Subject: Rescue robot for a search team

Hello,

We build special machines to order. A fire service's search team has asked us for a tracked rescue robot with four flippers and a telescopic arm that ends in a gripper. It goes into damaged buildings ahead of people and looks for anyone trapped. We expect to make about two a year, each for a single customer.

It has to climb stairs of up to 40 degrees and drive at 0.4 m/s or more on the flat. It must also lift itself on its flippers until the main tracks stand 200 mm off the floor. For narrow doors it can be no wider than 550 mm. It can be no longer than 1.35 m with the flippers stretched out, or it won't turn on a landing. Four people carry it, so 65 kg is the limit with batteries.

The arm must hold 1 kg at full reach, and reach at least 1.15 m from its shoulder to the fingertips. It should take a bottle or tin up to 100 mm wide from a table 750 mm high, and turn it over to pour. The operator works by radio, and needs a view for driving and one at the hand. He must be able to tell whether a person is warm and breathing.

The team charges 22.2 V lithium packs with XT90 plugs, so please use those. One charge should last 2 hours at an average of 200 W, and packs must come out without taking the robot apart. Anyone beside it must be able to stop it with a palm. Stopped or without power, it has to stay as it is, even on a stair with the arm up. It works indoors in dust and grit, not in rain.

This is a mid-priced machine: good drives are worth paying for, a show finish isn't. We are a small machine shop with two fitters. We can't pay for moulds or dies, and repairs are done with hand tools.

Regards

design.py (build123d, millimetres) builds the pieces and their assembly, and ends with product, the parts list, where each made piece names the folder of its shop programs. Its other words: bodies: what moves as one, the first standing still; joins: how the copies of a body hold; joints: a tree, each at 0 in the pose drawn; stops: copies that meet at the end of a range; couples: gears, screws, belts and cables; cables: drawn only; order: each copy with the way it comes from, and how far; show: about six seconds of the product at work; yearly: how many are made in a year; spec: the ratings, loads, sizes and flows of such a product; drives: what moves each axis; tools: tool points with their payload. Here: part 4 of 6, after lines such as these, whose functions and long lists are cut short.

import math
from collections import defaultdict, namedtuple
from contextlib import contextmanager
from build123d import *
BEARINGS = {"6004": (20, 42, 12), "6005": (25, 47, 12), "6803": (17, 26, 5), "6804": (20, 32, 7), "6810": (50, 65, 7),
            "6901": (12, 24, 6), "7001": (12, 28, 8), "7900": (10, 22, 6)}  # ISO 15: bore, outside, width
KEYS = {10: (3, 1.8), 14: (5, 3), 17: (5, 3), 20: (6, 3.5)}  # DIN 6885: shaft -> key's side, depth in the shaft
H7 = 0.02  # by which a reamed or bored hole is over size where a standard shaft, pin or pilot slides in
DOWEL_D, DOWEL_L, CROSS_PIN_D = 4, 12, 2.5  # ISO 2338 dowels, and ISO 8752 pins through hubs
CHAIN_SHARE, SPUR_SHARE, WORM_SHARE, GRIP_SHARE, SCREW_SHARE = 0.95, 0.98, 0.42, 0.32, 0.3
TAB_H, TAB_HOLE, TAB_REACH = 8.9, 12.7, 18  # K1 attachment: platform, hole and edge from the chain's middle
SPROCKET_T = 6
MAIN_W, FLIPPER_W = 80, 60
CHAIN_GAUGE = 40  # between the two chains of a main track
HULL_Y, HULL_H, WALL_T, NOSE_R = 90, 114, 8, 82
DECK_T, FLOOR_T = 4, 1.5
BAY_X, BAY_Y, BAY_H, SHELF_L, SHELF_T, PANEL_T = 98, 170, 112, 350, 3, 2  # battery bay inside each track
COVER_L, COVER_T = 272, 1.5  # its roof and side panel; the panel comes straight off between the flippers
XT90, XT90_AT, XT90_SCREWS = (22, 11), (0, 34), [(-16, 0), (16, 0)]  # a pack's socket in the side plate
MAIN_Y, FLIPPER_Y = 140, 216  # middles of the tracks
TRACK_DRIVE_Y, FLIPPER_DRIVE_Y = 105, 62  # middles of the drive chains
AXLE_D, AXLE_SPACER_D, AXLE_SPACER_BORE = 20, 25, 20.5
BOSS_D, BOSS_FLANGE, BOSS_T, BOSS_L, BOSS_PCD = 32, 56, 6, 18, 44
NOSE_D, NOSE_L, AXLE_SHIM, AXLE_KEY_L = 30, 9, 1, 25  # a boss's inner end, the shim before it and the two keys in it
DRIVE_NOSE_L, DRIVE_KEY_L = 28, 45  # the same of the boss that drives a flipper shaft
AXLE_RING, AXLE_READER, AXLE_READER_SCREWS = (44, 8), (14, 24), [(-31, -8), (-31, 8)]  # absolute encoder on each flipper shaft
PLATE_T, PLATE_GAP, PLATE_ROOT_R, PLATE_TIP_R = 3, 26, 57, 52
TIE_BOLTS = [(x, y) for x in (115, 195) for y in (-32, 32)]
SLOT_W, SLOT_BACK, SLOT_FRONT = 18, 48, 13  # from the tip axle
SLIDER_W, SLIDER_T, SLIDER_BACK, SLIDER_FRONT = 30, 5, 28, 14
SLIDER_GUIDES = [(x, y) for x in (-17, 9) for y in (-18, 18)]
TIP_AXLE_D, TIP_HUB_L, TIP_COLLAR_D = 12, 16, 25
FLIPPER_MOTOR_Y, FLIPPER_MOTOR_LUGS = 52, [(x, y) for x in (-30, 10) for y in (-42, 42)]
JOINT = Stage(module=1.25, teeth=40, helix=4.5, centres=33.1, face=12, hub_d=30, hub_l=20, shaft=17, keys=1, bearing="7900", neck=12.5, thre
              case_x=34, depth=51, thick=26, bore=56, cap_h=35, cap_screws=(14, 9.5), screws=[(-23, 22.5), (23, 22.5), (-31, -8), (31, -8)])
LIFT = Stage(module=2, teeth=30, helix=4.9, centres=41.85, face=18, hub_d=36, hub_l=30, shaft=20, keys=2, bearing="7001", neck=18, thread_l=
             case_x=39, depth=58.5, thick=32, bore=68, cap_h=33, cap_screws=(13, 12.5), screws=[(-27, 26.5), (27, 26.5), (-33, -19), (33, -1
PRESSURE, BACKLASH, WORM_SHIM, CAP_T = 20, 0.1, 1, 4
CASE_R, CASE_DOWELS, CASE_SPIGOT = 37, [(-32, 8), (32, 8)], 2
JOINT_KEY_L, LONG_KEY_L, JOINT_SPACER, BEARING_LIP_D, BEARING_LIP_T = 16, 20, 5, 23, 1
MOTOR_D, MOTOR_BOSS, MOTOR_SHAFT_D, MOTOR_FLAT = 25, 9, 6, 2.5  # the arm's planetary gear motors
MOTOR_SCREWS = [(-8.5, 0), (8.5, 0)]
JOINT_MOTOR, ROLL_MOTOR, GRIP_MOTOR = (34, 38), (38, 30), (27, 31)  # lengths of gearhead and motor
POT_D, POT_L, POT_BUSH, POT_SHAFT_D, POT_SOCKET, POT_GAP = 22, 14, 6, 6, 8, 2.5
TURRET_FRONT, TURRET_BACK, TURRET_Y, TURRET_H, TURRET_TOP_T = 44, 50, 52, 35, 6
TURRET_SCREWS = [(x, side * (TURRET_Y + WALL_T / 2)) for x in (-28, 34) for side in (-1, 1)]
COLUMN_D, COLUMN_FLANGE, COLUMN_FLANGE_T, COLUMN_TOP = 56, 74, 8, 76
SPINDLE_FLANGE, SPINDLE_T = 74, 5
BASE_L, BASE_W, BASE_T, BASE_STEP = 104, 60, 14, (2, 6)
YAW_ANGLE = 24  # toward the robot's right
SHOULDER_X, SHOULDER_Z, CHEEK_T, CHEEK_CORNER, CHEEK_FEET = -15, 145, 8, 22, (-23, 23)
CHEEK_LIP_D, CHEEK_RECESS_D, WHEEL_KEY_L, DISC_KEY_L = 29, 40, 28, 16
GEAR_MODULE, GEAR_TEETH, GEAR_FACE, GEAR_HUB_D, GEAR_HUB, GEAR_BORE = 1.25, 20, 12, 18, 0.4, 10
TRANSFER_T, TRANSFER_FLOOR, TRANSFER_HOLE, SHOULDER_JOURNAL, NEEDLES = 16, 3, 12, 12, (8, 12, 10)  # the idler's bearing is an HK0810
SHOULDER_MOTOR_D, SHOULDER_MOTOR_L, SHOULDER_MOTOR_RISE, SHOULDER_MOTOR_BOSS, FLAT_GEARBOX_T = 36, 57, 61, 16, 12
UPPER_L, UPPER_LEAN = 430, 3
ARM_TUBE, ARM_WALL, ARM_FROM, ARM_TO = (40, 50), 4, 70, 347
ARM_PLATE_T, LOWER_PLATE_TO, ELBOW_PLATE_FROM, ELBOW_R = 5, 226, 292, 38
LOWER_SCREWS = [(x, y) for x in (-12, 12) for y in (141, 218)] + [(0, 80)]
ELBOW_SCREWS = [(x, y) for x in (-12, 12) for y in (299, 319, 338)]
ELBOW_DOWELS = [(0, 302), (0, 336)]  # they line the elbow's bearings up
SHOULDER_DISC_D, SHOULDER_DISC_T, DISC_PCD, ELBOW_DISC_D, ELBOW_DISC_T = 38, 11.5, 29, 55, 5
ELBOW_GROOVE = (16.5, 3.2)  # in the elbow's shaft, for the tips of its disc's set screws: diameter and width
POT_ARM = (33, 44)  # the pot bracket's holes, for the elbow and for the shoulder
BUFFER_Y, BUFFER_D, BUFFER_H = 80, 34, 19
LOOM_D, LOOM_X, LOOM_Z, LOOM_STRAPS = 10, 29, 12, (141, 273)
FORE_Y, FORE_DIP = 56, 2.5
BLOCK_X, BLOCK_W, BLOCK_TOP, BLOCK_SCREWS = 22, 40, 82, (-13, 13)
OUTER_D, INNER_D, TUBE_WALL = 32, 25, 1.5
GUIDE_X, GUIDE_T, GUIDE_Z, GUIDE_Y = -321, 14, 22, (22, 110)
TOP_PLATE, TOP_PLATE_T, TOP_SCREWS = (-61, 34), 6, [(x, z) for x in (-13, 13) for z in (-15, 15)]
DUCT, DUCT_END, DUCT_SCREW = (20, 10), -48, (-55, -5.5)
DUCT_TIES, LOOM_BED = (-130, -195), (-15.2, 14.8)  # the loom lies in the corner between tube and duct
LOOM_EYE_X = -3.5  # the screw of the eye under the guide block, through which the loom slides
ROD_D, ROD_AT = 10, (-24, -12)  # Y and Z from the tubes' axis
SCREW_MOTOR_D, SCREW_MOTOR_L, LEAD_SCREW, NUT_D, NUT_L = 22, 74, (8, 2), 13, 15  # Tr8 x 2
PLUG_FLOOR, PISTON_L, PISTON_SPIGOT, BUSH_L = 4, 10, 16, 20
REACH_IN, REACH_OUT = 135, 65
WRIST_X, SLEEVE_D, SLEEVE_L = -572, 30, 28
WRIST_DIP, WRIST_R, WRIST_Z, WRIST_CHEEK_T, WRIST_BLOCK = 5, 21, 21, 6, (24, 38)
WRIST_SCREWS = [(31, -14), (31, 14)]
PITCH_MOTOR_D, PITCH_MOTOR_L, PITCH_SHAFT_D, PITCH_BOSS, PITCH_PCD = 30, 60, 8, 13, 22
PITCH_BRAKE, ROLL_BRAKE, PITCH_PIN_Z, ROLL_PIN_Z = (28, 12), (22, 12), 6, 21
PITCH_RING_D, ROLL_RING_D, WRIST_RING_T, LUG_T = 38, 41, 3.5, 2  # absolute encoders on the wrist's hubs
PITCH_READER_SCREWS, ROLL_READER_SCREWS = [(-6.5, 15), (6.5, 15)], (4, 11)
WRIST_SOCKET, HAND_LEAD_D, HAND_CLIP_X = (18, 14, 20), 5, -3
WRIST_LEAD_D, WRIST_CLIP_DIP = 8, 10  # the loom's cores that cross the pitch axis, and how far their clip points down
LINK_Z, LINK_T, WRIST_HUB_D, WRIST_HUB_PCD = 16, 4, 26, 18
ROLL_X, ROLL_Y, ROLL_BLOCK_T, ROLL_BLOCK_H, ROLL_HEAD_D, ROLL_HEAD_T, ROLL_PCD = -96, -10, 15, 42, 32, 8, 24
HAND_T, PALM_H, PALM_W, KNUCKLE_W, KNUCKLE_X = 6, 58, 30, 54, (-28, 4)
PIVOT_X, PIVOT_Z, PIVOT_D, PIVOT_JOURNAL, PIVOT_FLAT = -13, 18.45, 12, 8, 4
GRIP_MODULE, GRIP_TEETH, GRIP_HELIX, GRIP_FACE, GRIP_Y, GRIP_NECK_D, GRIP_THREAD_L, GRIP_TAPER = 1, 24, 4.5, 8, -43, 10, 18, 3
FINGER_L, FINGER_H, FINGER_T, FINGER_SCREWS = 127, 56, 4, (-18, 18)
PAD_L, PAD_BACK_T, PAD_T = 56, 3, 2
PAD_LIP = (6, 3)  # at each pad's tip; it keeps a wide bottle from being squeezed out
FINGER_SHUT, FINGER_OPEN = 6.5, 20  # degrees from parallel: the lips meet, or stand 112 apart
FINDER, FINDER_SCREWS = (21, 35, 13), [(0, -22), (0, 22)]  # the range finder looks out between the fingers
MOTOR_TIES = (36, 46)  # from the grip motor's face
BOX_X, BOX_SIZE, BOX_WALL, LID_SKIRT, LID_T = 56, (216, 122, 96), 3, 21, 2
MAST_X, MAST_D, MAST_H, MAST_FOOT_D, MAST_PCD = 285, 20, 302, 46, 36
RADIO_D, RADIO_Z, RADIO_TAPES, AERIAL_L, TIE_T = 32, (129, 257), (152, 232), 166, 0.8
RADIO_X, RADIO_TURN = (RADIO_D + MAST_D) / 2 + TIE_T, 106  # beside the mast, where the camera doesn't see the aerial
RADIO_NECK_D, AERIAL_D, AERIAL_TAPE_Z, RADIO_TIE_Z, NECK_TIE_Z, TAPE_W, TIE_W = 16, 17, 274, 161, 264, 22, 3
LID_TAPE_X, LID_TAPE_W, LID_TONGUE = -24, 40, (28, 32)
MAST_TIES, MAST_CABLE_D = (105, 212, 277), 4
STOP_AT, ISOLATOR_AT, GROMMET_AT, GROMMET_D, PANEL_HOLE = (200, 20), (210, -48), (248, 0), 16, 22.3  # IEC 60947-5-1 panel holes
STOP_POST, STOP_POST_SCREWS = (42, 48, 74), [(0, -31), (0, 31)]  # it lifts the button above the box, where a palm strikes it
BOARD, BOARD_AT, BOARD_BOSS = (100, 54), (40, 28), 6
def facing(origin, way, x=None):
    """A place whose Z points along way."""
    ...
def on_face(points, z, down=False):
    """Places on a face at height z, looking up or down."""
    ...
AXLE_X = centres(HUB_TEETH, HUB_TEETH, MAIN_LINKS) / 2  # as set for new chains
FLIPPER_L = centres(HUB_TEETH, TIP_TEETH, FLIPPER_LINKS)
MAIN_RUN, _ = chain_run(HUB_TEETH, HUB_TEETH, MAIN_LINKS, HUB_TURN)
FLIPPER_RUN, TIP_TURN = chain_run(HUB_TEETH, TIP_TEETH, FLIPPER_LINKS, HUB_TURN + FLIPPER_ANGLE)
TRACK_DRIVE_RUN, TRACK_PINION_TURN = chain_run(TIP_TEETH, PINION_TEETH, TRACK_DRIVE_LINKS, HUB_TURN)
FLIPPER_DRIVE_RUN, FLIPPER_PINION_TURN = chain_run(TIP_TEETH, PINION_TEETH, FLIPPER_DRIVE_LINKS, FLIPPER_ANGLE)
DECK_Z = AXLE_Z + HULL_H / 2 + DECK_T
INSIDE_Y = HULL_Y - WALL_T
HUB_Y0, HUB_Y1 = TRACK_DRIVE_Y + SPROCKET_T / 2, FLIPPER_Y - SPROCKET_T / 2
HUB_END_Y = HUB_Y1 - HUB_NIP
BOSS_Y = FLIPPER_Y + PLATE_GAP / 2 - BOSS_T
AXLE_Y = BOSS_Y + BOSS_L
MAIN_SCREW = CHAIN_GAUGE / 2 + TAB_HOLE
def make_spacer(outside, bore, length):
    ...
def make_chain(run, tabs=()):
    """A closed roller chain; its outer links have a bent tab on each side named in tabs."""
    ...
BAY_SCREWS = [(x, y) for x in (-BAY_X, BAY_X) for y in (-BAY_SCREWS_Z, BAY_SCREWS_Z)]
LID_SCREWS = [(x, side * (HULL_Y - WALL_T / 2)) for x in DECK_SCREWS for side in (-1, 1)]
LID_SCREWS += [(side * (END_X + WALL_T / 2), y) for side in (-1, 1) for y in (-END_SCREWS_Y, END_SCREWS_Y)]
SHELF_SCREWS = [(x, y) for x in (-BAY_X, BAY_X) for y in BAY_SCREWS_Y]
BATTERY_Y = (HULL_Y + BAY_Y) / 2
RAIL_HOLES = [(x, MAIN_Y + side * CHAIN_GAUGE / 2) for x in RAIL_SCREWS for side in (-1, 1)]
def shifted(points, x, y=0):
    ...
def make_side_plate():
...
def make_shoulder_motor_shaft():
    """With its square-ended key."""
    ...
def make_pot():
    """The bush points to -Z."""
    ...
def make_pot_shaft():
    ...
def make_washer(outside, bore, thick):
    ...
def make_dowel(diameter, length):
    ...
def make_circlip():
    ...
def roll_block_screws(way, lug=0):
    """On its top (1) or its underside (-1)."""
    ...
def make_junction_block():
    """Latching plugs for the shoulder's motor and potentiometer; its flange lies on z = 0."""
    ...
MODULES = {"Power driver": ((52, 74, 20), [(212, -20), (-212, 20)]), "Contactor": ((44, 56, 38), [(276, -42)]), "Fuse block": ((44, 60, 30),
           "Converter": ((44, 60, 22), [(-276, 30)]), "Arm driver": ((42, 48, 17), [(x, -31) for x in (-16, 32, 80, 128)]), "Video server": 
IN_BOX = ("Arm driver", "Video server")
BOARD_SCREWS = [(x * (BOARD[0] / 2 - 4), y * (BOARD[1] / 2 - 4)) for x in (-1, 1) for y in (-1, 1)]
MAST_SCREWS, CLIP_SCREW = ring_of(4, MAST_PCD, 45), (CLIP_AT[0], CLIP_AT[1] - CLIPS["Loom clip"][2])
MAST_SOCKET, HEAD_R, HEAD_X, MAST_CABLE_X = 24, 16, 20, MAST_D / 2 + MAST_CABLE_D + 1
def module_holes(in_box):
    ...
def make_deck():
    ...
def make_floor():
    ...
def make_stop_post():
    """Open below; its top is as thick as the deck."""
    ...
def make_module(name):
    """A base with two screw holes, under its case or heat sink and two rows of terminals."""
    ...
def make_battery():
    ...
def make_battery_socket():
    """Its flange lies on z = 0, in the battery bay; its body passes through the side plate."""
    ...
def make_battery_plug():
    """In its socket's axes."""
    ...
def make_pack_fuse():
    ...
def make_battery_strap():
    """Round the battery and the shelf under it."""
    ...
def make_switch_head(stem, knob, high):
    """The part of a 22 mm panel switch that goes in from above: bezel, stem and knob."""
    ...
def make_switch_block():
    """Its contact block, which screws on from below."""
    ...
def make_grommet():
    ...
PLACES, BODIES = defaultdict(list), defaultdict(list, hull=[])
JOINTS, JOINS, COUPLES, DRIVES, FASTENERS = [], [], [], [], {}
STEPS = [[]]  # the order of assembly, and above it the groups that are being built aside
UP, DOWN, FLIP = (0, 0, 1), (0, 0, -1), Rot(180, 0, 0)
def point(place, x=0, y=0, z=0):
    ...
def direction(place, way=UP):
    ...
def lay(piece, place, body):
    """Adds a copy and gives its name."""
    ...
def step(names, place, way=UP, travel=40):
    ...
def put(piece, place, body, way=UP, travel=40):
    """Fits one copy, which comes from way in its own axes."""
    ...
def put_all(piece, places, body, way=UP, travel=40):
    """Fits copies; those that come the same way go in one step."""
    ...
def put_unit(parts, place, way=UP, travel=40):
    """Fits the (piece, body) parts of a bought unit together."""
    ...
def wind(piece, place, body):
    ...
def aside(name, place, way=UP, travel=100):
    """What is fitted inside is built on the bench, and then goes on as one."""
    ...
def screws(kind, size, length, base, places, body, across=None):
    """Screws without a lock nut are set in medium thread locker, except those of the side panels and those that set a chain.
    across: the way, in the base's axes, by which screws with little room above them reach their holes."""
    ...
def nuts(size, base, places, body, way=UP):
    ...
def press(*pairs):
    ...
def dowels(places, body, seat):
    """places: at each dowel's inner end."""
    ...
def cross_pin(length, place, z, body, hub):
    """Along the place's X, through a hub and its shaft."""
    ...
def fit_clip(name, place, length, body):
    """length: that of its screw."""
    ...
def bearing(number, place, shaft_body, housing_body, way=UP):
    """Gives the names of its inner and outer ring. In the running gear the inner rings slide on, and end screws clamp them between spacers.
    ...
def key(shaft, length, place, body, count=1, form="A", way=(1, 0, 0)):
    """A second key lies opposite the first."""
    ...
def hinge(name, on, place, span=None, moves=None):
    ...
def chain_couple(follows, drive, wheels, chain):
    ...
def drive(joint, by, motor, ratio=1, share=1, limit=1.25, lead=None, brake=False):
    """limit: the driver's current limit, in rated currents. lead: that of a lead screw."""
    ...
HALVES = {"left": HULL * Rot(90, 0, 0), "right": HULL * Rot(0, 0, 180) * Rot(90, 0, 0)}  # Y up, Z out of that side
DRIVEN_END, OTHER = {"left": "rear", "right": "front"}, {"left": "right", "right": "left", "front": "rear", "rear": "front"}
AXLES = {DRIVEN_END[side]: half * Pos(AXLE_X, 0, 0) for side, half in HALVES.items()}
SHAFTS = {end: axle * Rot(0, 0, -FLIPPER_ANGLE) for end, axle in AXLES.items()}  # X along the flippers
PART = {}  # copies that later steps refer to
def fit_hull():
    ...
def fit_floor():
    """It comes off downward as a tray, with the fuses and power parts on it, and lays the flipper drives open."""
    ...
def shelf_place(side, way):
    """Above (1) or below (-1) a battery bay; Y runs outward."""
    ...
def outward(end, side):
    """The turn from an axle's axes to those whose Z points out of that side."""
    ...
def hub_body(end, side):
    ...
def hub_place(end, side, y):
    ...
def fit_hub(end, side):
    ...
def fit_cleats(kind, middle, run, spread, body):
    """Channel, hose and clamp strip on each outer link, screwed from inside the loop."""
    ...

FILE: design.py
def fit_main_track(side):
    """It is closed round its sprockets on the bench, and slid onto both hubs."""
    half, driven, idle = HALVES[side], DRIVEN_END[side], OTHER[DRIVEN_END[side]]
    rows = [MAIN_Y + way * CHAIN_GAUGE / 2 for way in (-1, 1)]
    with aside(f"{side} main track", half, UP, 160):
        for y in rows:
            wheels = [lay("Main sprocket", hub_place(end, side, y - SPROCKET_T / 2), hub_body(end, side)) for end in (idle, driven)]
            step(wheels, half)
            chain_couple(f"{side} idler", f"{side} track", wheels, wind("Main chain", half * Pos(-AXLE_X, 0, y), "hull"))
            put("Chain rail", half * Pos(0, -BAY_H / 2 - SHELF_T, y - SPROCKET_T / 2), "hull", (0, 1, 0))
            if y < MAIN_Y:
                step([lay("Middle hub ring", hub_place(end, side, y + SPROCKET_T / 2), hub_body(end, side)) for end in (idle, driven)], half)
        fit_cleats("Main", half * Pos(-AXLE_X, 0, MAIN_Y), MAIN_RUN, MAIN_SCREW, "hull")
    screws("Button screw", 3, 10, shelf_place(side, -1), on_face(RAIL_HOLES, 0, down=True), "hull", (0, 90, 0))


def fit_slider(face, body, name):
    """face: on a flipper plate, at the tip axle, looking away from the chain."""
    with aside(name, face):
        put("Tension slider", face, body)
        screws("Hex bolt", 4, 30, face, [facing((2.8 - SLOT_BACK, 0, JACK_Z), (-1, 0, 0), (0, 1, 0))], body)
    screws("Flat screw", 6, 16, face, on_face([(0, 0)], SLIDER_T), body)
    screws("Button screw", 3, 4, face, on_face(SLIDER_GUIDES, 0), body)

def fit_flipper(end, side):
    body, tip_body, axis = f"{end} flippers", f"{end} {side} tip", SHAFTS[end] * outward(end, side)
    hub, y = hub_body(end, side), FLIPPER_Y if DRIVEN_END[side] == end else -FLIPPER_Y
    middle = axis * Pos(0, 0, FLIPPER_Y)
    tip = middle * Pos(FLIPPER_L, 0, 0)
    wheel = SHAFTS[end] * Pos(FLIPPER_L, 0, 0) * Rot(0, 0, TIP_TURN) * outward(end, side) * Pos(0, 0, FLIPPER_Y - TIP_HUB_L / 2)
    for shim in range(2):  # the first makes up the hub's nip
        put("Axle shim", axis * Pos(0, 0, HUB_END_Y + shim * AXLE_SHIM), body)
    key(AXLE_D, AXLE_KEY_L, axis * Pos(0, 0, OUTER_KEY_Y), body, 2)
    with aside(f"{end} {side} inner plate", axis):
        ring = put("Outer hub ring", hub_place(end, side, OUTER_RING_Y), hub)
        inner, outer = bearing("6810", axis * Pos(0, 0, ROOT_BEARING_Y), hub, body)
        press((inner, ring), (outer, put("Root housing", axis * Pos(0, 0, ROOT_Y), body)))
        put("Inner flipper plate", axis * Pos(0, 0, ROOT_Y), body)
        screws("Button screw", 4, 8, axis, on_face(ROOT_SCREWS, ROOT_Y + PLATE_T), body)
    put_all("Tie sleeve", [middle * place for place in on_face(TIE_BOLTS, -PLATE_GAP / 2)], body)
    with aside(f"{end} {side} flipper track", middle):
        tip_hub, width = put("Tip hub", wheel, tip_body), BEARINGS["6901"][2]
        small = put("Small sprocket", wheel * Pos(0, 0, (TIP_HUB_L - SPROCKET_T) / 2), tip_body)
        screws("Button screw", 5, 12, wheel, on_face(BOSS_SCREWS, (TIP_HUB_L + SPROCKET_T) / 2), tip_body)
        large = put("Flipper sprocket", hub_place(end, side, HUB_Y1), hub)
        put("Flipper guide", middle * Pos(0, 0, -SPROCKET_T / 2), body)
        chain_couple(tip_body, hub, [small, large], wind("Flipper chain", SHAFTS[end] * Pos(0, 0, y), body))
        fit_cleats("Flipper", SHAFTS[end] * Pos(0, 0, y), FLIPPER_RUN, TAB_HOLE, body)
        rings = [bearing("6901", wheel, body, tip_body, DOWN)]
        put("Tip spacer", wheel * Pos(0, 0, width), body)
        rings.append(bearing("6901", wheel * Pos(0, 0, TIP_HUB_L - width), body, tip_body))
        put("Tip axle", tip, body)
        put_all("Tip collar", [tip * place for way in (-1, 1) for place in on_face([(0, 0)], way * TIP_HUB_L / 2, way < 0)], body)
    press(*[(outer, tip_hub) for _, outer in rings])
    screws("Button screw", 4, 16, hub_place(end, side, 0), on_face(HUB_SCREWS, HUB_Y1 + SPROCKET_T), hub)
    put("Keyed boss", axis * Pos(0, 0, BOSS_Y), body)
    put("Axle cap", axis * Pos(0, 0, AXLE_Y), body)
    screws("Button screw", 6, 16, axis, on_face([(0, 0)], AXLE_Y + 3), body)
    put_all("Tie sleeve", [middle * place for place in on_face(TIE_BOLTS, PLATE_GAP / 2, down=True)], body, DOWN)
    put("Outer flipper plate", middle * Pos(0, 0, PLATE_GAP / 2), body)
    screws("Button screw", 5, 8, middle, on_face(BOSS_SCREWS, PLATE_GAP / 2 + PLATE_T), body)
    screws("Button screw", 5, 40, middle, on_face(TIE_BOLTS, PLATE_GAP / 2 + PLATE_T), body)
    nuts(5, middle, on_face(TIE_BOLTS, -PLATE_GAP / 2 - PLATE_T, down=True), body)
    fit_slider(tip * Pos(0, 0, PLATE_GAP / 2 + PLATE_T), body, f"{end} {side} outer slider")
    fit_slider(tip * FLIP * Pos(0, 0, PLATE_GAP / 2 + PLATE_T), body, f"{end} {side} inner slider")
    hinge(tip_body, body, SHAFTS[end] * Pos(FLIPPER_L, 0, y))


def fit_running_gear(side):
    half = HALVES[side]
    for piece, way, thick in (("Shelf", -1, SHELF_T), ("Bay roof", 1, COVER_T)):
        put(piece, shelf_place(side, way), "hull")
        screws("Button screw", 4, 10, shelf_place(side, way), on_face(SHELF_SCREWS, thick), "hull")
    for end in AXLES:
        fit_hub(end, side)
    fit_main_track(side)
    for end in AXLES:
        fit_flipper(end, side)
    bay = half * facing((0, -BAY_H / 2, BATTERY_Y), (0, 1, 0), (1, 0, 0))
    battery = put("Battery", bay, "hull", (0, -1, 0), 100)
    JOINS.append([wind("Battery strap", bay, "hull"), battery, "tie"])
    put("Battery plug", half * Pos(*XT90_AT, HULL_Y), "hull")  # a pack is unplugged and taken out to be charged
    put("Side panel", half * Pos(0, 0, BAY_Y), "hull", UP, 100)
    screws("Button screw", 4, 10, half, on_face(BAY_SCREWS, BAY_Y + COVER_T), "hull")


DECK = Pos(0, 0, DECK_Z)
RADIO = DECK * Pos(MAST_X, 0, 0) * Rot(0, 0, RADIO_TURN + 180) * Pos(-RADIO_X, 0, 0)  # X toward the mast
PEDESTAL = DECK * Pos(-AXLE_X, 0, 0)
TURRET = PEDESTAL * Rot(0, 0, -YAW_ANGLE)
SHOULDER = TURRET * Pos(SHOULDER_X, 0, SHOULDER_Z) * Rot(90, 0, 0)  # X back, Y up, Z to the left
UPPER = SHOULDER * Rot(0, 0, UPPER_LEAN)
ELBOW = UPPER * Pos(0, UPPER_L, 0)
FORE = ELBOW * Rot(0, 0, FORE_DIP - UPPER_LEAN)
TUBES = FORE * ALONG
WRIST = FORE * Pos(WRIST_X, FORE_Y, 0)
LINK = WRIST * Rot(0, 0, WRIST_DIP)
ROLL = LINK * facing((ROLL_X, ROLL_Y, 0), (-1, 0, 0), (0, 0, 1))
HAND = LINK * Pos(ROLL_X - ROLL_L, ROLL_Y, 0)
STOPS = []


def gear_couple(follows, driver, ratio, gears):
    COUPLES.append({"follows": follows, "drive": driver, "ratio": ratio, "between": gears})


def gear_motor(name, face, turn, body, shaft_body, way=DOWN):
    """Gearhead, motor and output shaft; gives the fixed and the moving part."""
    parts = [lay(f"{name} gearhead", face, body), lay(f"{name} motor", face, body), lay(f"{name} motor shaft", face * Rot(0, 0, turn), shaft_body)]
    step(parts, face, way)
    return parts[::2]


def screw_in(piece, place, body, lead, way=UP, travel=30):
    """A worm or a helical wheel is screwed in along its mate's teeth."""
    name = put(piece, place, body, way, travel)
    STEPS[-1][-1].update(lead=round(lead, 4), at=point(place))
    return name


def fit_worm(joint, stage, pieces, housing, case, turn, body):
    """The worm is screwed in past its wheel; from each end a sleeve then presses both rings of a bearing home, against the worm's shoulder.
    turn: how far the wheel stands turned in the case."""
    axis, spin, end = case * worm_axis(stage), f"{joint} worm", stage.case_x - WORM_SHIM
    sides, (worm, shim, cap) = (axis, axis * FLIP), pieces
    worm = screw_in(worm, axis * Rot(0, 0, -stage.teeth * turn), spin, worm_sizes(stage.module, stage.helix)[2], UP, 2 * stage.case_x + 2)
    for side in sides:
        inner, outer = bearing(stage.bearing, side * Pos(0, 0, end - BEARINGS[stage.bearing][2]), spin, body)
        press((inner, worm), (outer, housing))
        put(shim, side * Pos(0, 0, end), body)
    put(cap, sides[1] * Pos(0, 0, stage.case_x), body)
    screws("Button screw", 3, 10, sides[1], on_face(cap_screws(stage), stage.case_x + CAP_T), body)
    hinge(spin, body, axis)
    return worm


def fit_joint_drive(joint, housing, case, turn, body):
    """Worm and motor of yaw or elbow; the motor comes off by the four screws of its plate."""
    worm, axis = fit_worm(joint, JOINT, ("Worm", "Worm shim", "Worm cap"), housing, case, turn, body), case * worm_axis(JOINT)
    with aside(f"{joint} motor", axis, UP, 30):
        put("Worm motor plate", axis * Pos(0, 0, JOINT.case_x), body)
        face = axis * Pos(0, 0, JOINT.case_x + CAP_T) * FLIP
        drive(joint, gear_motor("Joint", face, JOINT.teeth * turn, body, f"{joint} worm"), "joint", JOINT.teeth, WORM_SHARE)
        screws("Flat screw", 3, 8, face, on_face(MOTOR_SCREWS, CAP_T), body)
    screws("Cap screw", 3, 10, axis, on_face(cap_screws(JOINT), JOINT.case_x + CAP_T), body)
    return worm


def fit_pot(face, body, shaft_body, shaft):
    """face: the potentiometer's seat, looking away from the joint."""
    parts = put_unit([("Potentiometer", body), ("Potentiometer shaft", shaft_body)], face)
    press((parts[1], shaft))


def fit_pot_bracket(axis, end, post, foot, hole, body, shaft_body, shaft, length):
    """axis: the joint's, with X toward the post, which stands at the height foot."""
    put(post, axis * Pos(hole, 0, foot), body)
    put("Pot bracket", axis * Pos(0, 0, end + POT_GAP), body)
    screws("Cap screw", 3, length, axis, on_face([(hole, 0)], end + POT_GAP + POT_BUSH), body)
    fit_pot(axis * Pos(0, 0, end + POT_GAP + POT_BUSH), body, shaft_body, shaft)


def fit_shoulder():
    """The shoulder's gearbox on its base, with the yaw spindle under it."""
    keyed = UPPER * Rot(0, 0, 90)
    housing = put("Shoulder case", SHOULDER, "turret")
    with aside("shoulder wheel", keyed):
        PART["shoulder shaft"] = put("Shoulder shaft", keyed, "upper arm")
        key(LIFT.shaft, WHEEL_KEY_L, keyed, "upper arm", LIFT.keys)
        wheel = put("Shoulder wheel", keyed, "upper arm", UP, 70)
    for k, side in enumerate((SHOULDER, SHOULDER * Rot(0, 180, 0))):
        put("Axle shim", side * Pos(0, 0, LIFT.hub_l / 2), "upper arm")
        with aside(f"shoulder cheek {k + 1}", side):
            cheek = put("Shoulder cheek", side * Pos(0, 0, LIFT.thick / 2), "turret")
            inner, outer = bearing("6804", side * Pos(0, 0, LIFT.thick / 2), "upper arm", "turret", DOWN)
        press((outer, cheek), (inner, PART["shoulder shaft"]))
        screws("Flat screw", 4, 16, side, on_face(LIFT.screws, LIFT.thick / 2 + CHEEK_T), "turret")
    worm = fit_worm("shoulder", LIFT, ("Shoulder worm", "Shoulder shim", "Shoulder cap"), housing, SHOULDER, UPPER_LEAN, "turret")
    gear_couple("shoulder worm", "shoulder", -LIFT.teeth, [worm, wheel])
    hinge("shoulder", "turret", SHOULDER, [-83, 97], "upper arm")

    train, turn = SHOULDER * worm_axis(LIFT) * Pos(0, 0, LIFT.case_x), -LIFT.teeth * UPPER_LEAN
    _, idler_axis, motor_axis = (train * Pos(*at) for at in GEAR_AXES)
    with aside("transfer case", train):
        press((put("Transfer case", train, "turret"), put("Idler pin", idler_axis, "turret")))
    with aside("shoulder idler", train):
        idler = put("Idler gear", idler_axis * Pos(0, 0, GEAR_Z) * Rot(0, 0, 180 / GEAR_TEETH - turn), "shoulder idler")
        press((put("Needle bearing", idler_axis * Pos(0, 0, GEAR_Z + (GEAR_L - NEEDLES[2]) / 2), "shoulder idler"), idler))
    key(GEAR_BORE, GEAR_FACE, train * Rot(0, 0, turn) * Pos(0, 0, WORM_KEY_Z - LIFT.case_x), "shoulder worm", form="B", way=UP)
    first = put("Motor gear", train * Pos(0, 0, GEAR_Z) * Rot(0, 0, turn), "shoulder worm")
    with aside("shoulder motor", train):
        put("Transfer cover", train * Pos(0, 0, TRANSFER_T), "turret")
        face = motor_axis * Pos(0, 0, TRANSFER_T + CAP_T) * FLIP
        parts = [lay("Flat gearbox", face, "turret"), lay("Shoulder motor", face, "turret"), lay("Shoulder motor shaft", face * Rot(0, 0, -turn), "shoulder motor")]
        step(parts, face, DOWN)
        last = put("Motor gear", motor_axis * Pos(0, 0, GEAR_Z) * Rot(0, 0, turn), "shoulder motor", DOWN)
    screws("Cap screw", 3, 25, train, on_face(TRANSFER_SCREWS[:4], TRANSFER_T + CAP_T), "turret")
    screws("Cap screw", 3, 25, train, on_face(TRANSFER_SCREWS[4:], TRANSFER_T + CAP_T + FLAT_GEARBOX_T), "turret")
    hinge("shoulder idler", "turret", idler_axis)
    hinge("shoulder motor", "turret", motor_axis)
    gear_couple("shoulder idler", "shoulder worm", -1, [idler, first])
    gear_couple("shoulder motor", "shoulder idler", -1, [last, idler])
    drive("shoulder", parts[::2], "shoulder", LIFT.teeth, WORM_SHARE * SPUR_SHARE ** 2)

    base = TURRET * Pos(0, 0, BASE_Z)
    put("Shoulder base", base, "turret", DOWN)
    screws("Flat screw", 4, 25, base, on_face(FOOT_SCREWS, 0, down=True), "turret")
    PART["spindle"] = put("Spindle", TURRET, "turret", DOWN)
    screws("Flat screw", 5, 16, base, on_face(SPINDLE_SCREWS, -SPINDLE_T, down=True), "turret")
    put("Junction block", base * Pos(*JUNCTION_AT, BASE_T), "turret")
    screws("Cap screw", 3, 10, base * Pos(*JUNCTION_AT), on_face(JUNCTION_SCREWS, BASE_T + 2), "turret")


def fit_turret():
    """Built on the bench, and screwed to the deck from below."""
    case, width = PEDESTAL * Pos(0, 0, YAW_WHEEL_Z) * FLIP, BEARINGS["6005"][2]
    housing = put("Worm case", case, "hull")
    put("Turret top", PEDESTAL * Pos(0, 0, TURRET_H), "hull")
    put("Riser ring", PEDESTAL * Pos(0, 0, TURRET_TOP), "hull")
    with aside("column", PEDESTAL):
        column = put("Column", PEDESTAL, "hull")
        rings = [bearing("6005", PEDESTAL * Pos(0, 0, COLUMN_FOOT), "turret", "hull", DOWN)]
        put("Column spacer", PEDESTAL * Pos(0, 0, COLUMN_FOOT + width), "turret")
        rings.append(bearing("6005", PEDESTAL * Pos(0, 0, COLUMN_TOP - 1 - width), "turret", "hull"))
    press(*[(outer, column) for _, outer in rings])
    screws("Cap screw", 4, 35, PEDESTAL, on_face(YAW_SCREWS, COLUMN_Z + COLUMN_FLANGE_T), "hull")
    put_all("Turret wall", [PEDESTAL * Pos(0, y, 0) * Rot(90, 0, 0) for y in (-TURRET_Y, TURRET_Y + WALL_T)], "hull", (0, -1, 0))
    screws("Flat screw", 4, 12, PEDESTAL, on_face(TURRET_SCREWS, TURRET_TOP), "hull")
    with aside("shoulder", PEDESTAL):
        fit_shoulder()
        key(JOINT.shaft, JOINT_KEY_L, TURRET * Pos(0, 0, YAW_WHEEL_Z), "turret")
    wheel = put("Worm wheel", TURRET * Pos(0, 0, YAW_WHEEL_Z) * FLIP, "turret")
    JOINS.append([put("Circlip", TURRET * Pos(0, 0, YAW_WHEEL_Z - JOINT.hub_l / 2 - 1), "turret", DOWN), PART["spindle"], "snap"])
    worm = fit_joint_drive("yaw", housing, case, YAW_ANGLE, "hull")
    put("Yaw cover", case * Pos(0, 0, JOINT.thick / 2), "hull")
    screws("Flat screw", 4, 16, case, on_face(JOINT.screws, JOINT.thick / 2 + POT_BUSH), "hull")
    fit_pot(case * Pos(0, 0, JOINT.thick / 2 + POT_BUSH), "hull", "turret", PART["spindle"])
    front = PEDESTAL * facing((-TURRET_FRONT, 0, 0), (-1, 0, 0), (0, -1, 0))
    put("Turret front", front, "hull")
    screws("Button screw", 3, 8, front, on_face(COVER_SCREWS, PANEL_T), "hull")
    gear_couple("yaw worm", "yaw", JOINT.teeth, [worm, wheel])
    hinge("yaw", "hull", PEDESTAL, [YAW_ANGLE - 170, YAW_ANGLE + 170], "turret")


def fit_switch(name, panel):
    put(name, panel, "hull")
    put(f"{name} block", panel * Pos(0, 0, -DECK_T), "hull", DOWN, 90)


def fit_deck():
    with aside("deck", DECK):
        fit_turret()
        deck = put("Deck", DECK * Pos(0, 0, -DECK_T), "hull", DOWN)
        JOINS.extend([put("Grommet", DECK * Pos(*at), "hull"), deck, "snap"] for at in (GROMMET_AT, STOP_AT))
        screws("Button screw", 4, 12, PEDESTAL, on_face(TURRET_SCREWS, -DECK_T, down=True), "hull")
        fit_switch("Isolator", DECK * Pos(*ISOLATOR_AT))
    screws("Button screw", 4, 12, DECK, on_face(LID_SCREWS, 0), "hull")
    post = DECK * Pos(*STOP_AT)
    with aside("stop post", post):
        put("Stop post", post, "hull")
        fit_switch("Stop button", post * Pos(0, 0, STOP_POST[2]))
    screws("Button screw", 4, 8, post, on_face(STOP_POST_SCREWS, DECK_T), "hull")


def fit_deck_box():
    floor, rim = DECK * Pos(0, 0, BOX_WALL), DECK * Pos(BOX_X, 0, BOX_SIZE[2])
    box = put("Deck box", DECK * Pos(BOX_X, 0, 0), "hull")
    for name in IN_BOX:
        put_all(name, [floor * Pos(*at) for at in MODULES[name][1]], "hull", UP, 110)
    screws("Cap screw", 3, 10, floor, on_face(module_holes(True), 3), "hull")
    put("Control board", floor * Pos(*BOARD_AT, BOARD_BOSS), "hull", UP, 110)
    screws("Cap screw", 3, 16, floor * Pos(*BOARD_AT), on_face(BOARD_SCREWS, BOARD_BOSS + 1.6), "hull")
    fit_clip("Loom clip", DECK * Pos(*CLIP_SCREW), 6, "hull")
    lid = put("Box lid", rim, "hull")
    tape = wind("Lid tape", rim * Pos(LID_TAPE_X, 0, 0), "hull")
    JOINS.extend([[tape, lid, "glue"], [tape, box, "glue"]])


def fit_camera(foot, tilt, body, taped=False):
    """foot: on the face that carries it, with -X toward the view."""
    place = foot * Pos(0, 0, CAMERA_PIVOT) * Rot(0, -tilt, 0)
    parts = [lay("Camera foot", foot, body), lay("Camera", place, body)]
    step(parts, foot)
    screws("Cap screw", 3, 8, foot, on_face(CAMERA_SCREWS, 1.5), body)
    if taped:
        JOINS.append([wind("Camera tape", place * Pos(0, 0, CAMERA_TAPE[0]), body), parts[1], "tie"])


def fit_mast():
    foot = DECK * Pos(MAST_X, 0, 0)
    put("Mast foot", foot, "hull")
    screws("Button screw", 4, 8, foot, on_face(MAST_SCREWS, 4), "hull")
    mast = put("Mast", foot * Pos(0, 0, 4), "hull")
    screws("Set screw", 4, 4, foot, [facing((MAST_D / 2 + 4, 0, 18), (1, 0, 0))], "hull")
    JOINS.extend([wind("Cable tie", foot * Pos(0, 0, z), "hull"), mast, "tie"] for z in MAST_TIES)
    radio = put("Radio", RADIO * Pos(0, 0, RADIO_Z[0]), "hull", (-1, 0, 0))
    bands = [wind(piece, RADIO * Pos(0, 0, z), "hull") for piece, z in (*[("Radio tape", z) for z in RADIO_TAPES], ("Neck tie", NECK_TIE_Z))]
    JOINS.extend([band, held, "tie"] for band in bands for held in (mast, radio))
    JOINS.append([wind("Radio tie", RADIO * Pos(0, 0, RADIO_TIE_Z), "hull"), bands[0], "tie"])
    head = foot * Pos(0, 0, MAST_H - WALL_T)
    put("Mast head", head, "hull")
    screws("Set screw", 4, 4, head, [facing((0, -MAST_D / 2 - 4, WALL_T / 2), (0, -1, 0))], "hull")
    press((put("Mast plug", foot * Pos(0, 0, MAST_H), "hull"), mast))
    fit_camera(head * Pos(HEAD_X, 0, WALL_T), 0, "hull")
    aerial = put("Aerial", RADIO * Pos(0, 0, RADIO_Z[0]), "hull")
    JOINS.append([wind("Aerial tape", RADIO * Pos(0, 0, AERIAL_TAPE_Z), "hull"), aerial, "tie"])


def fit_upper_arm():
    body, (high, sunk) = "upper arm", KEYS[LIFT.shaft]
    for side in (UPPER, UPPER * Rot(0, 180, 0)):
        keyed = side * Rot(0, 0, 90)
        for shim in (1, 2):
            put("Axle shim", side * Pos(0, 0, ARM_Z + (shim - 3) * AXLE_SHIM), body)
        key(LIFT.shaft, DISC_KEY_L, keyed * Pos(0, 0, SHOULDER_KEY_Z), body, LIFT.keys, "B")
        put("Lower arm plate", keyed * Pos(0, 0, ARM_Z), body)
        put("Shoulder disc", keyed * Pos(0, 0, ARM_Z + ARM_PLATE_T), body)
        screws("Flat screw", 3, 16, side, on_face(DISC_SCREWS, ARM_Z + ARM_PLATE_T + SHOULDER_DISC_T), body)
        screws("Set screw", 4, 6, keyed * Pos(0, 0, ARM_Z + ARM_PLATE_T), disc_set_screws(LIFT.shaft + 2 * (high - sunk + 6)), body)
    fit_pot_bracket(SHOULDER * Rot(0, 0, -90), SHOULDER_END, "Shoulder post", LIFT.thick / 2 + CHEEK_T, POT_ARM[1], "turret", body, PART["shoulder shaft"], 35)
    with aside("arm tube", UPPER, (0, 1, 0), 180):
        PART["arm tube"] = put("Arm tube", UPPER, body)
        dowels([UPPER * place for way in (-1, 1) for place in on_face(ELBOW_DOWELS, way * (ARM_Z + ARM_PLATE_T - DOWEL_L), way < 0)], body, PART["arm tube"])
    for side in (UPPER, UPPER * Rot(0, 180, 0)):
        screws("Flat screw", 4, 10, side, on_face(LOWER_SCREWS, ARM_Z + ARM_PLATE_T), body)
    put("Buffer", UPPER * facing((-ARM_TUBE[0] / 2, BUFFER_Y, 0), (-1, 0, 0)), body)
    JOINS.append([wind("Loom strap", UPPER * Pos(0, LOOM_STRAPS[0], 0) * Rot(90, 0, 0), body), PART["arm tube"], "tie"])
    JOINS.append([put("Loom saddle", UPPER * facing((ARM_TUBE[0] / 2, LOOM_STRAPS[1], 0), (0, -1, 0), (1, 0, 0)), body, (1, 0, 0)), PART["arm tube"], "glue"])


def fit_elbow():
    body, case, turn = "upper arm", ELBOW * ELBOW_CASE, FORE_DIP - UPPER_LEAN
    plate_z, far, lip = ARM_Z + ARM_PLATE_T, ELBOW_CASE.position.Z, -ARM_Z - BEARING_LIP_T
    with aside("elbow gearbox", ELBOW, DOWN):
        housing = put("Worm case", case, body)
        dowels([case * place for place in on_face(CASE_DOWELS, JOINT.thick / 2 + ARM_PLATE_T - DOWEL_L)], body, housing)
        with aside("elbow drive plate", ELBOW):
            plate = put("Elbow drive plate", ELBOW * Pos(0, 0, -plate_z), body)
            rings = [(*bearing("6803", ELBOW * Pos(0, 0, lip - BEARINGS["6803"][2]), "forearm", body, DOWN), plate)]
        screws("Flat screw", 4, 16, ELBOW, on_face(ELBOW_CASE_SCREWS, -ARM_Z), body)
        put("Wheel spacer", FORE * Pos(0, 0, far + JOINT.hub_l / 2), "forearm", DOWN)
        wheel = put("Worm wheel", FORE * Pos(0, 0, far), "forearm", DOWN)
        with aside("elbow shaft", FORE, DOWN, 130):
            shaft = put("Elbow shaft", FORE, "forearm")
            key(JOINT.shaft, LONG_KEY_L, FORE * Pos(0, 0, far), "forearm")
        back = case * Rot(0, 180, 0)
        put("Joint spacer", back * Pos(0, 0, JOINT.hub_l / 2), "forearm")
        with aside("elbow cover", back):
            cover = put("Elbow cover", back * Pos(0, 0, JOINT.thick / 2), body)
            rings.append((*bearing("6803", back * Pos(0, 0, JOINT.hub_l / 2 + JOINT_SPACER), "forearm", body, DOWN), cover))
        screws("Button screw", 4, 12, back, on_face(JOINT.screws, JOINT.thick / 2 + 3), body)
        worm = fit_joint_drive("elbow", housing, case, turn, body)
        put("Elbow spacer", FORE * Pos(0, 0, lip), "forearm", UP, 80)
        key(JOINT.shaft, LONG_KEY_L, FORE, "forearm")
        put("Forearm block", FORE, "forearm", UP, 70)
        put("Short joint spacer", FORE * Pos(0, 0, BLOCK_W / 2), "forearm")
    screws("Button screw", 4, 10, UPPER, on_face(ELBOW_SCREWS, -plate_z, down=True), body)
    with aside("elbow bearing", ELBOW):
        plate = put("Elbow bearing plate", ELBOW * Pos(0, 0, ARM_Z), body)
        rings.append((*bearing("6803", ELBOW * Pos(0, 0, ARM_Z - BEARING_LIP_T), "forearm", body, DOWN), plate))
    screws("Button screw", 4, 10, UPPER, on_face(ELBOW_SCREWS, plate_z), body)
    for inner, outer, seat in rings:
        press((inner, shaft), (outer, seat))
    put("Elbow disc", FORE * Pos(0, 0, plate_z), "forearm")
    screws("Set screw", 3, 6, FORE * Pos(0, 0, plate_z), elbow_disc_screws(ELBOW_GROOVE[0] / 2 + 6), "forearm")
    fit_pot_bracket(ELBOW, ELBOW_END, "Elbow post", plate_z, POT_ARM[0], body, "forearm", shaft, 20)
    gear_couple("elbow worm", "elbow", -JOINT.teeth, [worm, wheel])
    hinge("elbow", body, ELBOW, [-100, 80], "forearm")


def fit_forearm():
    body, slide, at = "forearm", "inner tube", lambda z: TUBES * Pos(0, 0, z)
    face, guide = at(BLOCK_X - PLUG_FLOOR), at(-GUIDE_X - GUIDE_T)
    outer = put("Outer tube", TUBES, body, UP, 60)
    with aside("telescope", TUBES, DOWN, 620):
        plug = put("Motor plug", TUBES, body)
        motor, screw = put_unit([("Screw motor", body), ("Lead screw", "lead screw")], face, DOWN, 300)
        screws("Flat screw", 3, 8, face, on_face(SCREW_MOTOR_SCREWS, PLUG_FLOOR), body)
        piston = put("Piston", at(PISTON_Z + PISTON_L), slide, UP, 120)
        nut = put("Lead nut", at(PISTON_Z + PISTON_L), slide, UP, 120)
        inner = put("Inner tube", at(PISTON_Z + PISTON_L), slide, UP, 120)
        screws("Button screw", 3, 8, at(PISTON_Z + PISTON_L), PISTON_SCREWS, slide)
    screws("Button screw", 4, 8, TUBES, PLUG_SCREWS, body)
    put("Tube bush", at(-GUIDE_X), body, UP, 260)
    block = put("Guide block", guide, body, UP, 260)
    put("Key screw", at(-GUIDE_X) * GUIDE_SCREWS[0], body)
    screws("Set screw", 5, 8, at(-GUIDE_X), [GUIDE_SCREWS[1] * Pos(0, 0, -0.8)], body)
    top = FORE * facing((0, BLOCK_TOP, 0), (0, 1, 0), (1, 0, 0))
    with aside("duct", top):
        duct = put("Cable duct", TUBES * Pos(0, OUTER_D / 2 + DUCT[1] / 2, 0), body)
        put("Forearm top", top, body)
        nuts(3, top, on_face([DUCT_SCREW], -TUBE_WALL, down=True), body, (1, 0, 0))  # the duct's wall keeps it from turning
        screws("Flat screw", 3, 12, top, on_face([DUCT_SCREW], TOP_PLATE_T), body)
    screws("Flat screw", 3, 12, top, on_face(TOP_SCREWS, TOP_PLATE_T), body)
    ties = [wind("Duct tie", at(-x), body) for x in DUCT_TIES]
    JOINS.extend([tie, held, "tie"] for tie in ties for held in (outer, duct))
    fit_clip("Loom eye", guide * facing((LOOM_EYE_X, GUIDE_Y[0] - FORE_Y, GUIDE_T / 2), (0, -1, 0), (0, 0, 1)), 8, body)

    middle = FORE * Pos(GUIDE_X + GUIDE_T / 2, FORE_Y, 0)
    fit_camera(middle * facing((0, GUIDE_Y[1] - FORE_Y, 0), (0, 1, 0), (1, 0, 0)), 15, body, taped=True)
    put("Sensor plate", middle * Pos(0, 0, GUIDE_Z), body)
    screws("Button screw", 3, 8, middle, on_face([(0, y) for y in GUIDE_SIDE_SCREWS], GUIDE_Z + PANEL_T), body)
    put("Lower camera", middle * Pos(*LOWER_CAMERA_AT, GUIDE_Z), body, (0, -1, 0))
    screws("Button screw", 3, 6, middle, on_face(shifted(LOWER_CAMERA_SCREWS, *LOWER_CAMERA_AT), GUIDE_Z + PANEL_T), body)
    tab = middle * Pos(0, THERMAL_Y, -GUIDE_Z) * FLIP
    put("Thermal camera", tab, body)
    screws("Button screw", 3, 6, tab, on_face(THERMAL_SCREWS, 2), body)

    end = at(-WRIST_X - WRIST_BLOCK[1])
    JOINS.append([put("Tube sleeve", end * Pos(0, 0, -SLEEVE_L), slide, UP, 60), inner, "glue"])
    put("Wrist block", end, slide)
    pin, clamp = facing((0, INNER_BORE / 2 + 8, GUIDE_T / 2), (0, 1, 0)), facing((INNER_D / 2 + 8, 0, GUIDE_T / 2), (1, 0, 0))
    screws("Set screw", 5, 8, end, [pin, clamp], slide)
    put("Guide rod", at(ROD_END) * Pos(*ROD_POINT), slide, UP, 330)
    screws("Set screw", 4, 4, end, [facing((ROD_POINT[0], ROD_POINT[1] - ROD_D / 2 - 4, GUIDE_T / 2), (0, -1, 0))], slide)
    washer = put("Stop washer", at(ROD_END - 1) * Pos(*ROD_POINT), slide, DOWN)
    screws("Button screw", 4, 10, at(ROD_END - 1), on_face([ROD_POINT], 0, down=True), slide)
    JOINTS.append({"name": "telescope", "type": "slide", "on": body, "moves": slide, "at": point(at(-GUIDE_X)), "axis": direction(TUBES), "range": [-REACH_IN, REACH_OUT]})
    STOPS.extend([{"joint": "telescope", "at": -REACH_IN, "between": [piston, plug]}, {"joint": "telescope", "at": REACH_OUT, "between": [washer, block]}])
    hinge("lead screw", body, face)
    COUPLES.append({"follows": "lead screw", "drive": "telescope", "ratio": -360 / LEAD_SCREW[1], "between": [screw, nut], "unit": True})
    drive("telescope", [motor, screw], "screw", share=SCREW_SHARE, limit=2, lead=LEAD_SCREW[1])

def fit_finger(name, pivot, hand):
    """pivot: Z up, X outward; hand: 1 on the left, -1 on the right."""
    back = pivot * facing((PIVOT_FLAT, 0, 0), (1, 0, 0), (0, hand, 0))
    lead = 2 * math.pi * gear_radius(GRIP_MODULE, GRIP_TEETH, GRIP_HELIX) / math.tan(math.radians(GRIP_HELIX))
    wheel = screw_in("Finger wheel", pivot * Pos(0, 0, GRIP_Y) * Rot(0, 0, GRIP_PHASE), name, lead, DOWN)
    cross_pin(16, pivot, GRIP_Y - GRIP_PIN_Y, name, wheel)
    with aside(name, back):
        put("Finger", back, name)
        carrier = put("Pad back", back * Pos(0, 0, -PAD_BACK_T), name, DOWN)
        screws("Flat screw", 3, 8, back, on_face(PAD_SCREWS, -PAD_BACK_T, down=True), name)
        pad = put("Pad", back * Pos(0, 0, -PAD_BACK_T - PAD_T), name, DOWN)
        lip = put("Pad lip", back * Pos(0, 0, -PAD_BACK_T - PAD_T - PAD_LIP[1]), name, DOWN)
        JOINS.extend([[pad, carrier, "glue"], [lip, pad, "glue"]])
    screws("Button screw", 4, 12, back, on_face([(0, y) for y in FINGER_SCREWS], FINGER_T), name)
    if hand > 0:
        put("Gas probe", back * Pos(*PROBE_AT, FINGER_T) * Rot(0, 0, -30), name)
        put("Hand camera", back * Pos(*EYE_AT, FINGER_T) * Rot(0, 0, 15), name)
        screws("Button screw", 3, 6, back, on_face([PROBE_AT, EYE_AT], FINGER_T + 2), name)
    return wheel


def fit_hand():
    body = "hand"
    put("Palm", ROLL * Pos(0, 0, ROLL_L), body)
    screws("Flat screw", 3, 12, ROLL, on_face(ROLL_HUB_SCREWS, ROLL_L + HAND_T), body)
    put("Range finder", ROLL * Pos(0, 0, ROLL_L + HAND_T), body)
    screws("Button screw", 3, 6, ROLL, on_face(FINDER_SCREWS, ROLL_L + HAND_T + LUG_T), body)
    pivots = {name: HAND * facing((PIVOT_X, 0, hand * PIVOT_Z), (0, 1, 0), (0, 0, hand)) for name, hand in (("left finger", 1), ("right finger", -1))}
    for way in (-1, 1):
        knuckle = HAND * facing((0, way * KNUCKLE_Y, 0), (0, way, 0), (1, 0, 0))
        with aside(f"{'upper' if way > 0 else 'lower'} knuckle", knuckle):
            plate = put("Knuckle plate", knuckle, body)
            press(*[(bush, plate) for bush in put_all("Bush 8", [knuckle * place for place in on_face([(PIVOT_X, -PIVOT_Z), (PIVOT_X, PIVOT_Z)], 0, down=True)], body)])
        screws("Flat screw", 3, 12, knuckle, on_face(PALM_SCREWS, HAND_T), body)
        if way < 0:
            step([lay("Finger shaft", pivot, name) for name, pivot in pivots.items()], HAND, (0, 1, 0))
    axis = HAND * facing((PIVOT_X, GRIP_Y, 0), (-1, 0, 0), (0, 0, 1))
    front, rear = axis * Pos(0, 0, PIVOT_X - KNUCKLE_X[0]), axis * Rot(0, 180, 0) * Pos(0, 0, KNUCKLE_X[1] - PIVOT_X)
    with aside("grip bearing", rear, (0, -1, 0)):
        plate = put("Grip bush plate", rear, body)
        press((put("Bush 6", rear * FLIP, body), plate))
    screws("Flat screw", 3, 10, rear, on_face(GRIP_PLATE_SCREWS, CAP_T), body)
    with aside("grip drive", front):
        put("Grip motor plate", front, body)
        face = front * Pos(0, 0, CAP_T) * FLIP
        drive("grip", gear_motor("Grip", face, 90, body, "grip worm"), "grip", GRIP_TEETH, GRIP_SHARE)
        JOINS.extend([wind("Motor tie", face * Pos(0, 0, -z) * Rot(0, 0, 45), body), "Grip motor-1", "tie"] for z in MOTOR_TIES)
        screws("Flat screw", 3, 8, face, on_face(MOTOR_SCREWS, CAP_T), body)
        put("Thrust washer", front * FLIP, body)
        spun = axis * Rot(0, 0, -90)
        worm = put("Grip worm", spun, "grip worm", DOWN)
        screws("Set screw", 3, 3, spun, [facing((MOTOR_FLAT + 3, 0, -GRIP_WORM[0] - 3), (1, 0, 0))], "grip worm")
    screws("Button screw", 3, 10, front, on_face(GRIP_PLATE_SCREWS, CAP_T), body)
    wheels = [fit_finger(name, pivot, hand) for (name, pivot), hand in zip(pivots.items(), (1, -1))]
    fit_clip("Hand clip", HAND * facing((HAND_CLIP_X, -KNUCKLE_Y - HAND_T / 2, KNUCKLE_W / 2), UP, (0, -1, 0)), 6, body)
    hinge("grip", body, pivots["left finger"], [-FINGER_SHUT, FINGER_OPEN], "left finger")
    hinge("right finger", body, pivots["right finger"], [-FINGER_OPEN, FINGER_SHUT])
    hinge("grip worm", body, axis)
    gear_couple("grip worm", "grip", -GRIP_TEETH, [worm, wheels[0]])
    gear_couple("right finger", "grip worm", 1 / GRIP_TEETH, [wheels[1], worm])


def fit_wrist():
    slide, body, width = "inner tube", "wrist", BEARINGS["6803"][2]
    front = TUBES * Pos(0, 0, INNER_END)
    put("Pitch reader", front, slide)
    screws("Button screw", 3, 6, front, on_face(PITCH_READER_SCREWS, LUG_T), slide)
    with aside("right wrist cheek", WRIST, DOWN):
        cheek = put("Wrist bush cheek", WRIST * Pos(0, 0, -WRIST_Z - WRIST_CHEEK_T), slide)
        press((put("Bush 8", WRIST * Pos(0, 0, -WRIST_Z), slide), cheek))
    lower, upper = on_face(WRIST_SCREWS, -WRIST_Z - WRIST_CHEEK_T, down=True)
    screws("Button screw", 4, 12, WRIST, [lower], slide)
    fit_clip("Wrist clip", WRIST * upper * Rot(0, 0, -WRIST_CLIP_DIP), 16, slide)
    with aside("hand", WRIST):
        block = put("Roll block", ROLL, body)
        drive("wrist roll", gear_motor("Roll", ROLL, 0, body, "hand"), "roll", brake=True)
        screws("Flat screw", 3, 8, ROLL, on_face(MOTOR_SCREWS, CAP_T), body)
        put("Roll shim", ROLL * Pos(0, 0, CAP_T), body)
        rings = [bearing("6803", ROLL * Pos(0, 0, CAP_T + 1 + k * width), "hand", body) for k in range(2)]
        hub = put("Roll hub", ROLL, "hand")
        JOINS.append([put("Roll encoder ring", ROLL * Pos(0, 0, ROLL_L - ROLL_HEAD_T), "hand"), hub, "glue"])
        cross_pin(24, ROLL, ROLL_PIN_Z, "hand", hub)
        for inner, outer in rings:
            press((outer, block))
            JOINS.append([inner, hub, "glue"])
        put("Right wrist plate", LINK * Pos(0, 0, -LINK_Z - LINK_T), body, DOWN)
        pivot = put("Wrist hub", LINK, body)
        JOINS.append([put("Pitch encoder ring", LINK * Pos(0, 0, LINK_Z - WRIST_RING_T), body), pivot, "glue"])
        put("Left wrist plate", LINK * Pos(0, 0, LINK_Z), body)
        for way in (-1, 1):
            screws("Flat screw", 3, 10, LINK, on_face(WRIST_HUB_SCREWS + ROLL_SCREWS, way * (LINK_Z + LINK_T), way < 0), body)
        put("Wrist pin", LINK * Pos(0, 0, -WRIST_Z - WRIST_CHEEK_T), body, DOWN)
        screws("Set screw", 4, 8, LINK, [PIN_SET * Pos(0, 0, PITCH_SHAFT_D / 2 + 8)], body)
        fit_hand()
        for piece, way in (("Roll reader", 1), ("Wrist socket", -1)):
            put(piece, ROLL, body, (0, way, 0))
            screws("Button screw", 3, 6, ROLL, roll_block_screws(way, LUG_T), body)
    with aside("pitch motor", WRIST):
        put("Wrist motor cheek", WRIST * Pos(0, 0, WRIST_Z), slide)
        face = WRIST * Pos(0, 0, WRIST_Z + WRIST_CHEEK_T) * FLIP
        drive("wrist pitch", gear_motor("Pitch", face, -90 - WRIST_DIP, slide, body), "pitch", brake=True)
        screws("Flat screw", 3, 10, face, on_face(PITCH_SCREWS, WRIST_CHEEK_T), slide)
    screws("Button screw", 4, 12, WRIST, on_face(WRIST_SCREWS, WRIST_Z + WRIST_CHEEK_T), slide)
    cross_pin(24, LINK * Rot(0, 0, 90), PITCH_PIN_Z, body, pivot)
    hinge("wrist pitch", slide, WRIST, [-90 - WRIST_DIP, 90 - WRIST_DIP], body)
    hinge("wrist roll", body, ROLL, [-180, 180], "hand")


fit_hull()
fit_floor()
fit_deck()
fit_running_gear("left")
fit_running_gear("right")
fit_deck_box()
fit_mast()
fit_upper_arm()
fit_elbow()
fit_forearm()
fit_wrist()


def copies(piece, shape):
    return [shape.moved(place) for place in PLACES[piece]]


if __name__ == "__main__":
    assembly = Compound(children=[
        *copies("Side plate", make_side_plate()),  # Side plate
        *copies("Bearing housing", make_bearing_housing()),  # Bearing housing
        *copies("Bulkhead", make_bulkhead()),  # Bulkhead
        *copies("Axle reader", make_axle_reader()),  # Axle reader
        *copies("Battery socket", make_battery_socket()),  # Battery socket
        *copies("Pack fuse", make_pack_fuse()),  # Pack fuse
        *copies("Flipper motor", make_flipper_motor()),  # Flipper motor
        *copies("Flipper motor shaft", make_drive_shaft("Flipper pinion", FLIPPER_DRIVE_Y - FLIPPER_MOTOR_Y, 32)),  # Flipper motor shaft
        *copies("Flipper pinion", make_pinion("Flipper pinion")),  # Flipper pinion
        *copies("Pinion", make_pinion("Pinion")),  # Pinion
        *copies("Track motor", make_track_motor()),  # Track motor
        *copies("Track motor shaft", make_drive_shaft("Pinion", TRACK_DRIVE_Y - INSIDE_Y, 20)),  # Track motor shaft
        *copies("End plate", make_end_plate()),  # End plate
        *copies("Flipper shaft", make_flipper_shaft()),  # Flipper shaft
        *copies("Axle shim", make_washer(28, AXLE_D + 0.1, AXLE_SHIM)),  # Axle shim
        *copies("Long boss spacer", make_axle_spacer("Long boss spacer")),  # Long boss spacer
        *copies("Axle encoder ring", make_spacer(AXLE_RING[0], AXLE_D + H7, AXLE_RING[1])),  # Axle encoder ring
        *copies("Drive boss", make_keyed_boss(BOSS_D, DRIVE_NOSE_L)),  # Drive boss
        *copies("Keyed boss", make_keyed_boss(NOSE_D, NOSE_L)),  # Keyed boss
        *copies("Small sprocket", make_small_sprocket()),  # Small sprocket
        *copies("Short boss spacer", make_axle_spacer("Short boss spacer")),  # Short boss spacer
        *copies("Flipper drive chain", make_chain(FLIPPER_DRIVE_RUN)),  # Flipper drive chain
        *copies("Floor", make_floor()),  # Floor
        *copies("Power driver", make_module("Power driver")),  # Power driver
        *copies("Contactor", make_module("Contactor")),  # Contactor
        *copies("Fuse block", make_module("Fuse block")),  # Fuse block
        *copies("Converter", make_module("Converter")),  # Converter
        *copies("Worm case", make_worm_case()),  # Worm case
        *copies("Worm", make_worm()),  # Worm
        *copies("Worm shim", make_washer(21.9, 18, WORM_SHIM)),  # Worm shim
        *copies("Worm motor plate", make_worm_motor_plate()),  # Worm motor plate
        *copies("Joint gearhead", make_gearhead(MOTOR_D, JOINT_MOTOR[0], MOTOR_BOSS, MOTOR_SHAFT_D, MOTOR_SCREWS)),  # Joint gearhead
        *copies("Joint motor", make_motor_can(MOTOR_D, *JOINT_MOTOR)),  # Joint motor
        *copies("Joint motor shaft", make_joint_motor_shaft()),  # Joint motor shaft
        *copies("Worm cap", make_worm_cap(JOINT)),  # Worm cap
        *copies("Turret top", make_turret_top()),  # Turret top
        *copies("Riser ring", make_riser_ring()),  # Riser ring
        *copies("Column", make_column()),  # Column
        *copies("Turret wall", make_turret_wall()),  # Turret wall
        *copies("Worm wheel", make_worm_wheel(JOINT)),  # Worm wheel
        *copies("Column spacer", make_column_spacer()),  # Column spacer
        *copies("Shoulder case", make_shoulder_case()),  # Shoulder case
        *copies("Shoulder wheel", make_worm_wheel(LIFT)),  # Shoulder wheel
        *copies("Shoulder worm", make_shoulder_worm()),  # Shoulder worm
        *copies("Shoulder shim", make_washer(27.9, 22, WORM_SHIM)),  # Shoulder shim
        *copies("Shoulder cap", make_worm_cap(LIFT)),  # Shoulder cap
        *copies("Transfer case", make_transfer_case()),  # Transfer case
        *copies("Idler pin", make_dowel(NEEDLES[0], TRANSFER_T + CAP_T)),  # Idler pin
        *copies("Needle bearing", make_spacer(NEEDLES[1], NEEDLES[0] + 0.03, NEEDLES[2])),  # Needle bearing
        *copies("Idler gear", make_idler_gear()),  # Idler gear
        *copies("Transfer cover", make_transfer_cover()),  # Transfer cover
        *copies("Flat gearbox", make_flat_gearbox()),  # Flat gearbox
        *copies("Shoulder motor", make_shoulder_motor()),  # Shoulder motor
        *copies("Shoulder motor shaft", make_shoulder_motor_shaft()),  # Shoulder motor shaft
        *copies("Motor gear", make_motor_gear()),  # Motor gear
        *copies("Shoulder shaft", make_shoulder_shaft()),  # Shoulder shaft
        *copies("Joint spacer", make_shaft_spacer("Joint spacer")),  # Joint spacer
        *copies("Shoulder cheek", make_shoulder_cheek()),  # Shoulder cheek
        *copies("Shoulder base", make_shoulder_base()),  # Shoulder base
        *copies("Spindle", make_spindle()),  # Spindle
        *copies("Junction block", make_junction_block()),  # Junction block
        *copies("Circlip", make_circlip()),  # Circlip
        *copies("Yaw cover", make_yaw_cover()),  # Yaw cover
        *copies("Potentiometer", make_pot()),  # Potentiometer
        *copies("Potentiometer shaft", make_pot_shaft()),  # Potentiometer shaft
        *copies("Turret front", make_turret_front()),  # Turret front
        *copies("Deck", make_deck()),  # Deck
        *copies("Grommet", make_grommet()),  # Grommet
        *copies("Stop post", make_stop_post()),  # Stop post
        *copies("Stop button", make_switch_head(20, 40, 34)),  # Stop button
        *copies("Stop button block", make_switch_block()),  # Stop button block
        *copies("Isolator", make_switch_head(10, 24, 74)),  # Isolator
        *copies("Isolator block", make_switch_block()),  # Isolator block
        *copies("Shelf", make_shelf()),  # Shelf
        *copies("Bay roof", make_bay_roof()),  # Bay roof
        *copies("Inner axle spacer", make_axle_spacer("Inner axle spacer")),  # Inner axle spacer
        *copies("Track hub", make_track_hub()),  # Track hub
        *copies("Long axle spacer", make_axle_spacer("Long axle spacer")),  # Long axle spacer
        *copies("Drive sprocket", make_drive_sprocket()),  # Drive sprocket
        *copies("Short hub ring", make_hub_ring("Short hub ring")),  # Short hub ring
        *copies("Track drive chain", make_chain(TRACK_DRIVE_RUN)),  # Track drive chain
        *copies("Idler hub ring", make_idler_hub_ring()),  # Idler hub ring
        *copies("Main sprocket", make_main_sprocket()),  # Main sprocket
        *copies("Main chain", make_chain(MAIN_RUN, (-1, 1))),  # Main chain
        *copies("Chain rail", make_chain_rail()),  # Chain rail
        *copies("Middle hub ring", make_hub_ring("Middle hub ring")),  # Middle hub ring
        *copies("Main cleat channel", make_cleat_channel(MAIN_W, MAIN_SCREW)),  # Main cleat channel
        *copies("Main cleat hose", make_cleat_hose(MAIN_W, MAIN_SCREW)),  # Main cleat hose
        *copies("Main cleat strip", make_cleat_strip(MAIN_W, MAIN_SCREW)),  # Main cleat strip
        *copies("Battery", make_battery()),  # Battery
        *copies("Battery strap", make_battery_strap()),  # Battery strap
        *copies("Battery plug", make_battery_plug()),  # Battery plug
        *copies("Side panel", make_side_panel()),  # Side panel
        *copies("Outer hub ring", make_outer_hub_ring()),  # Outer hub ring
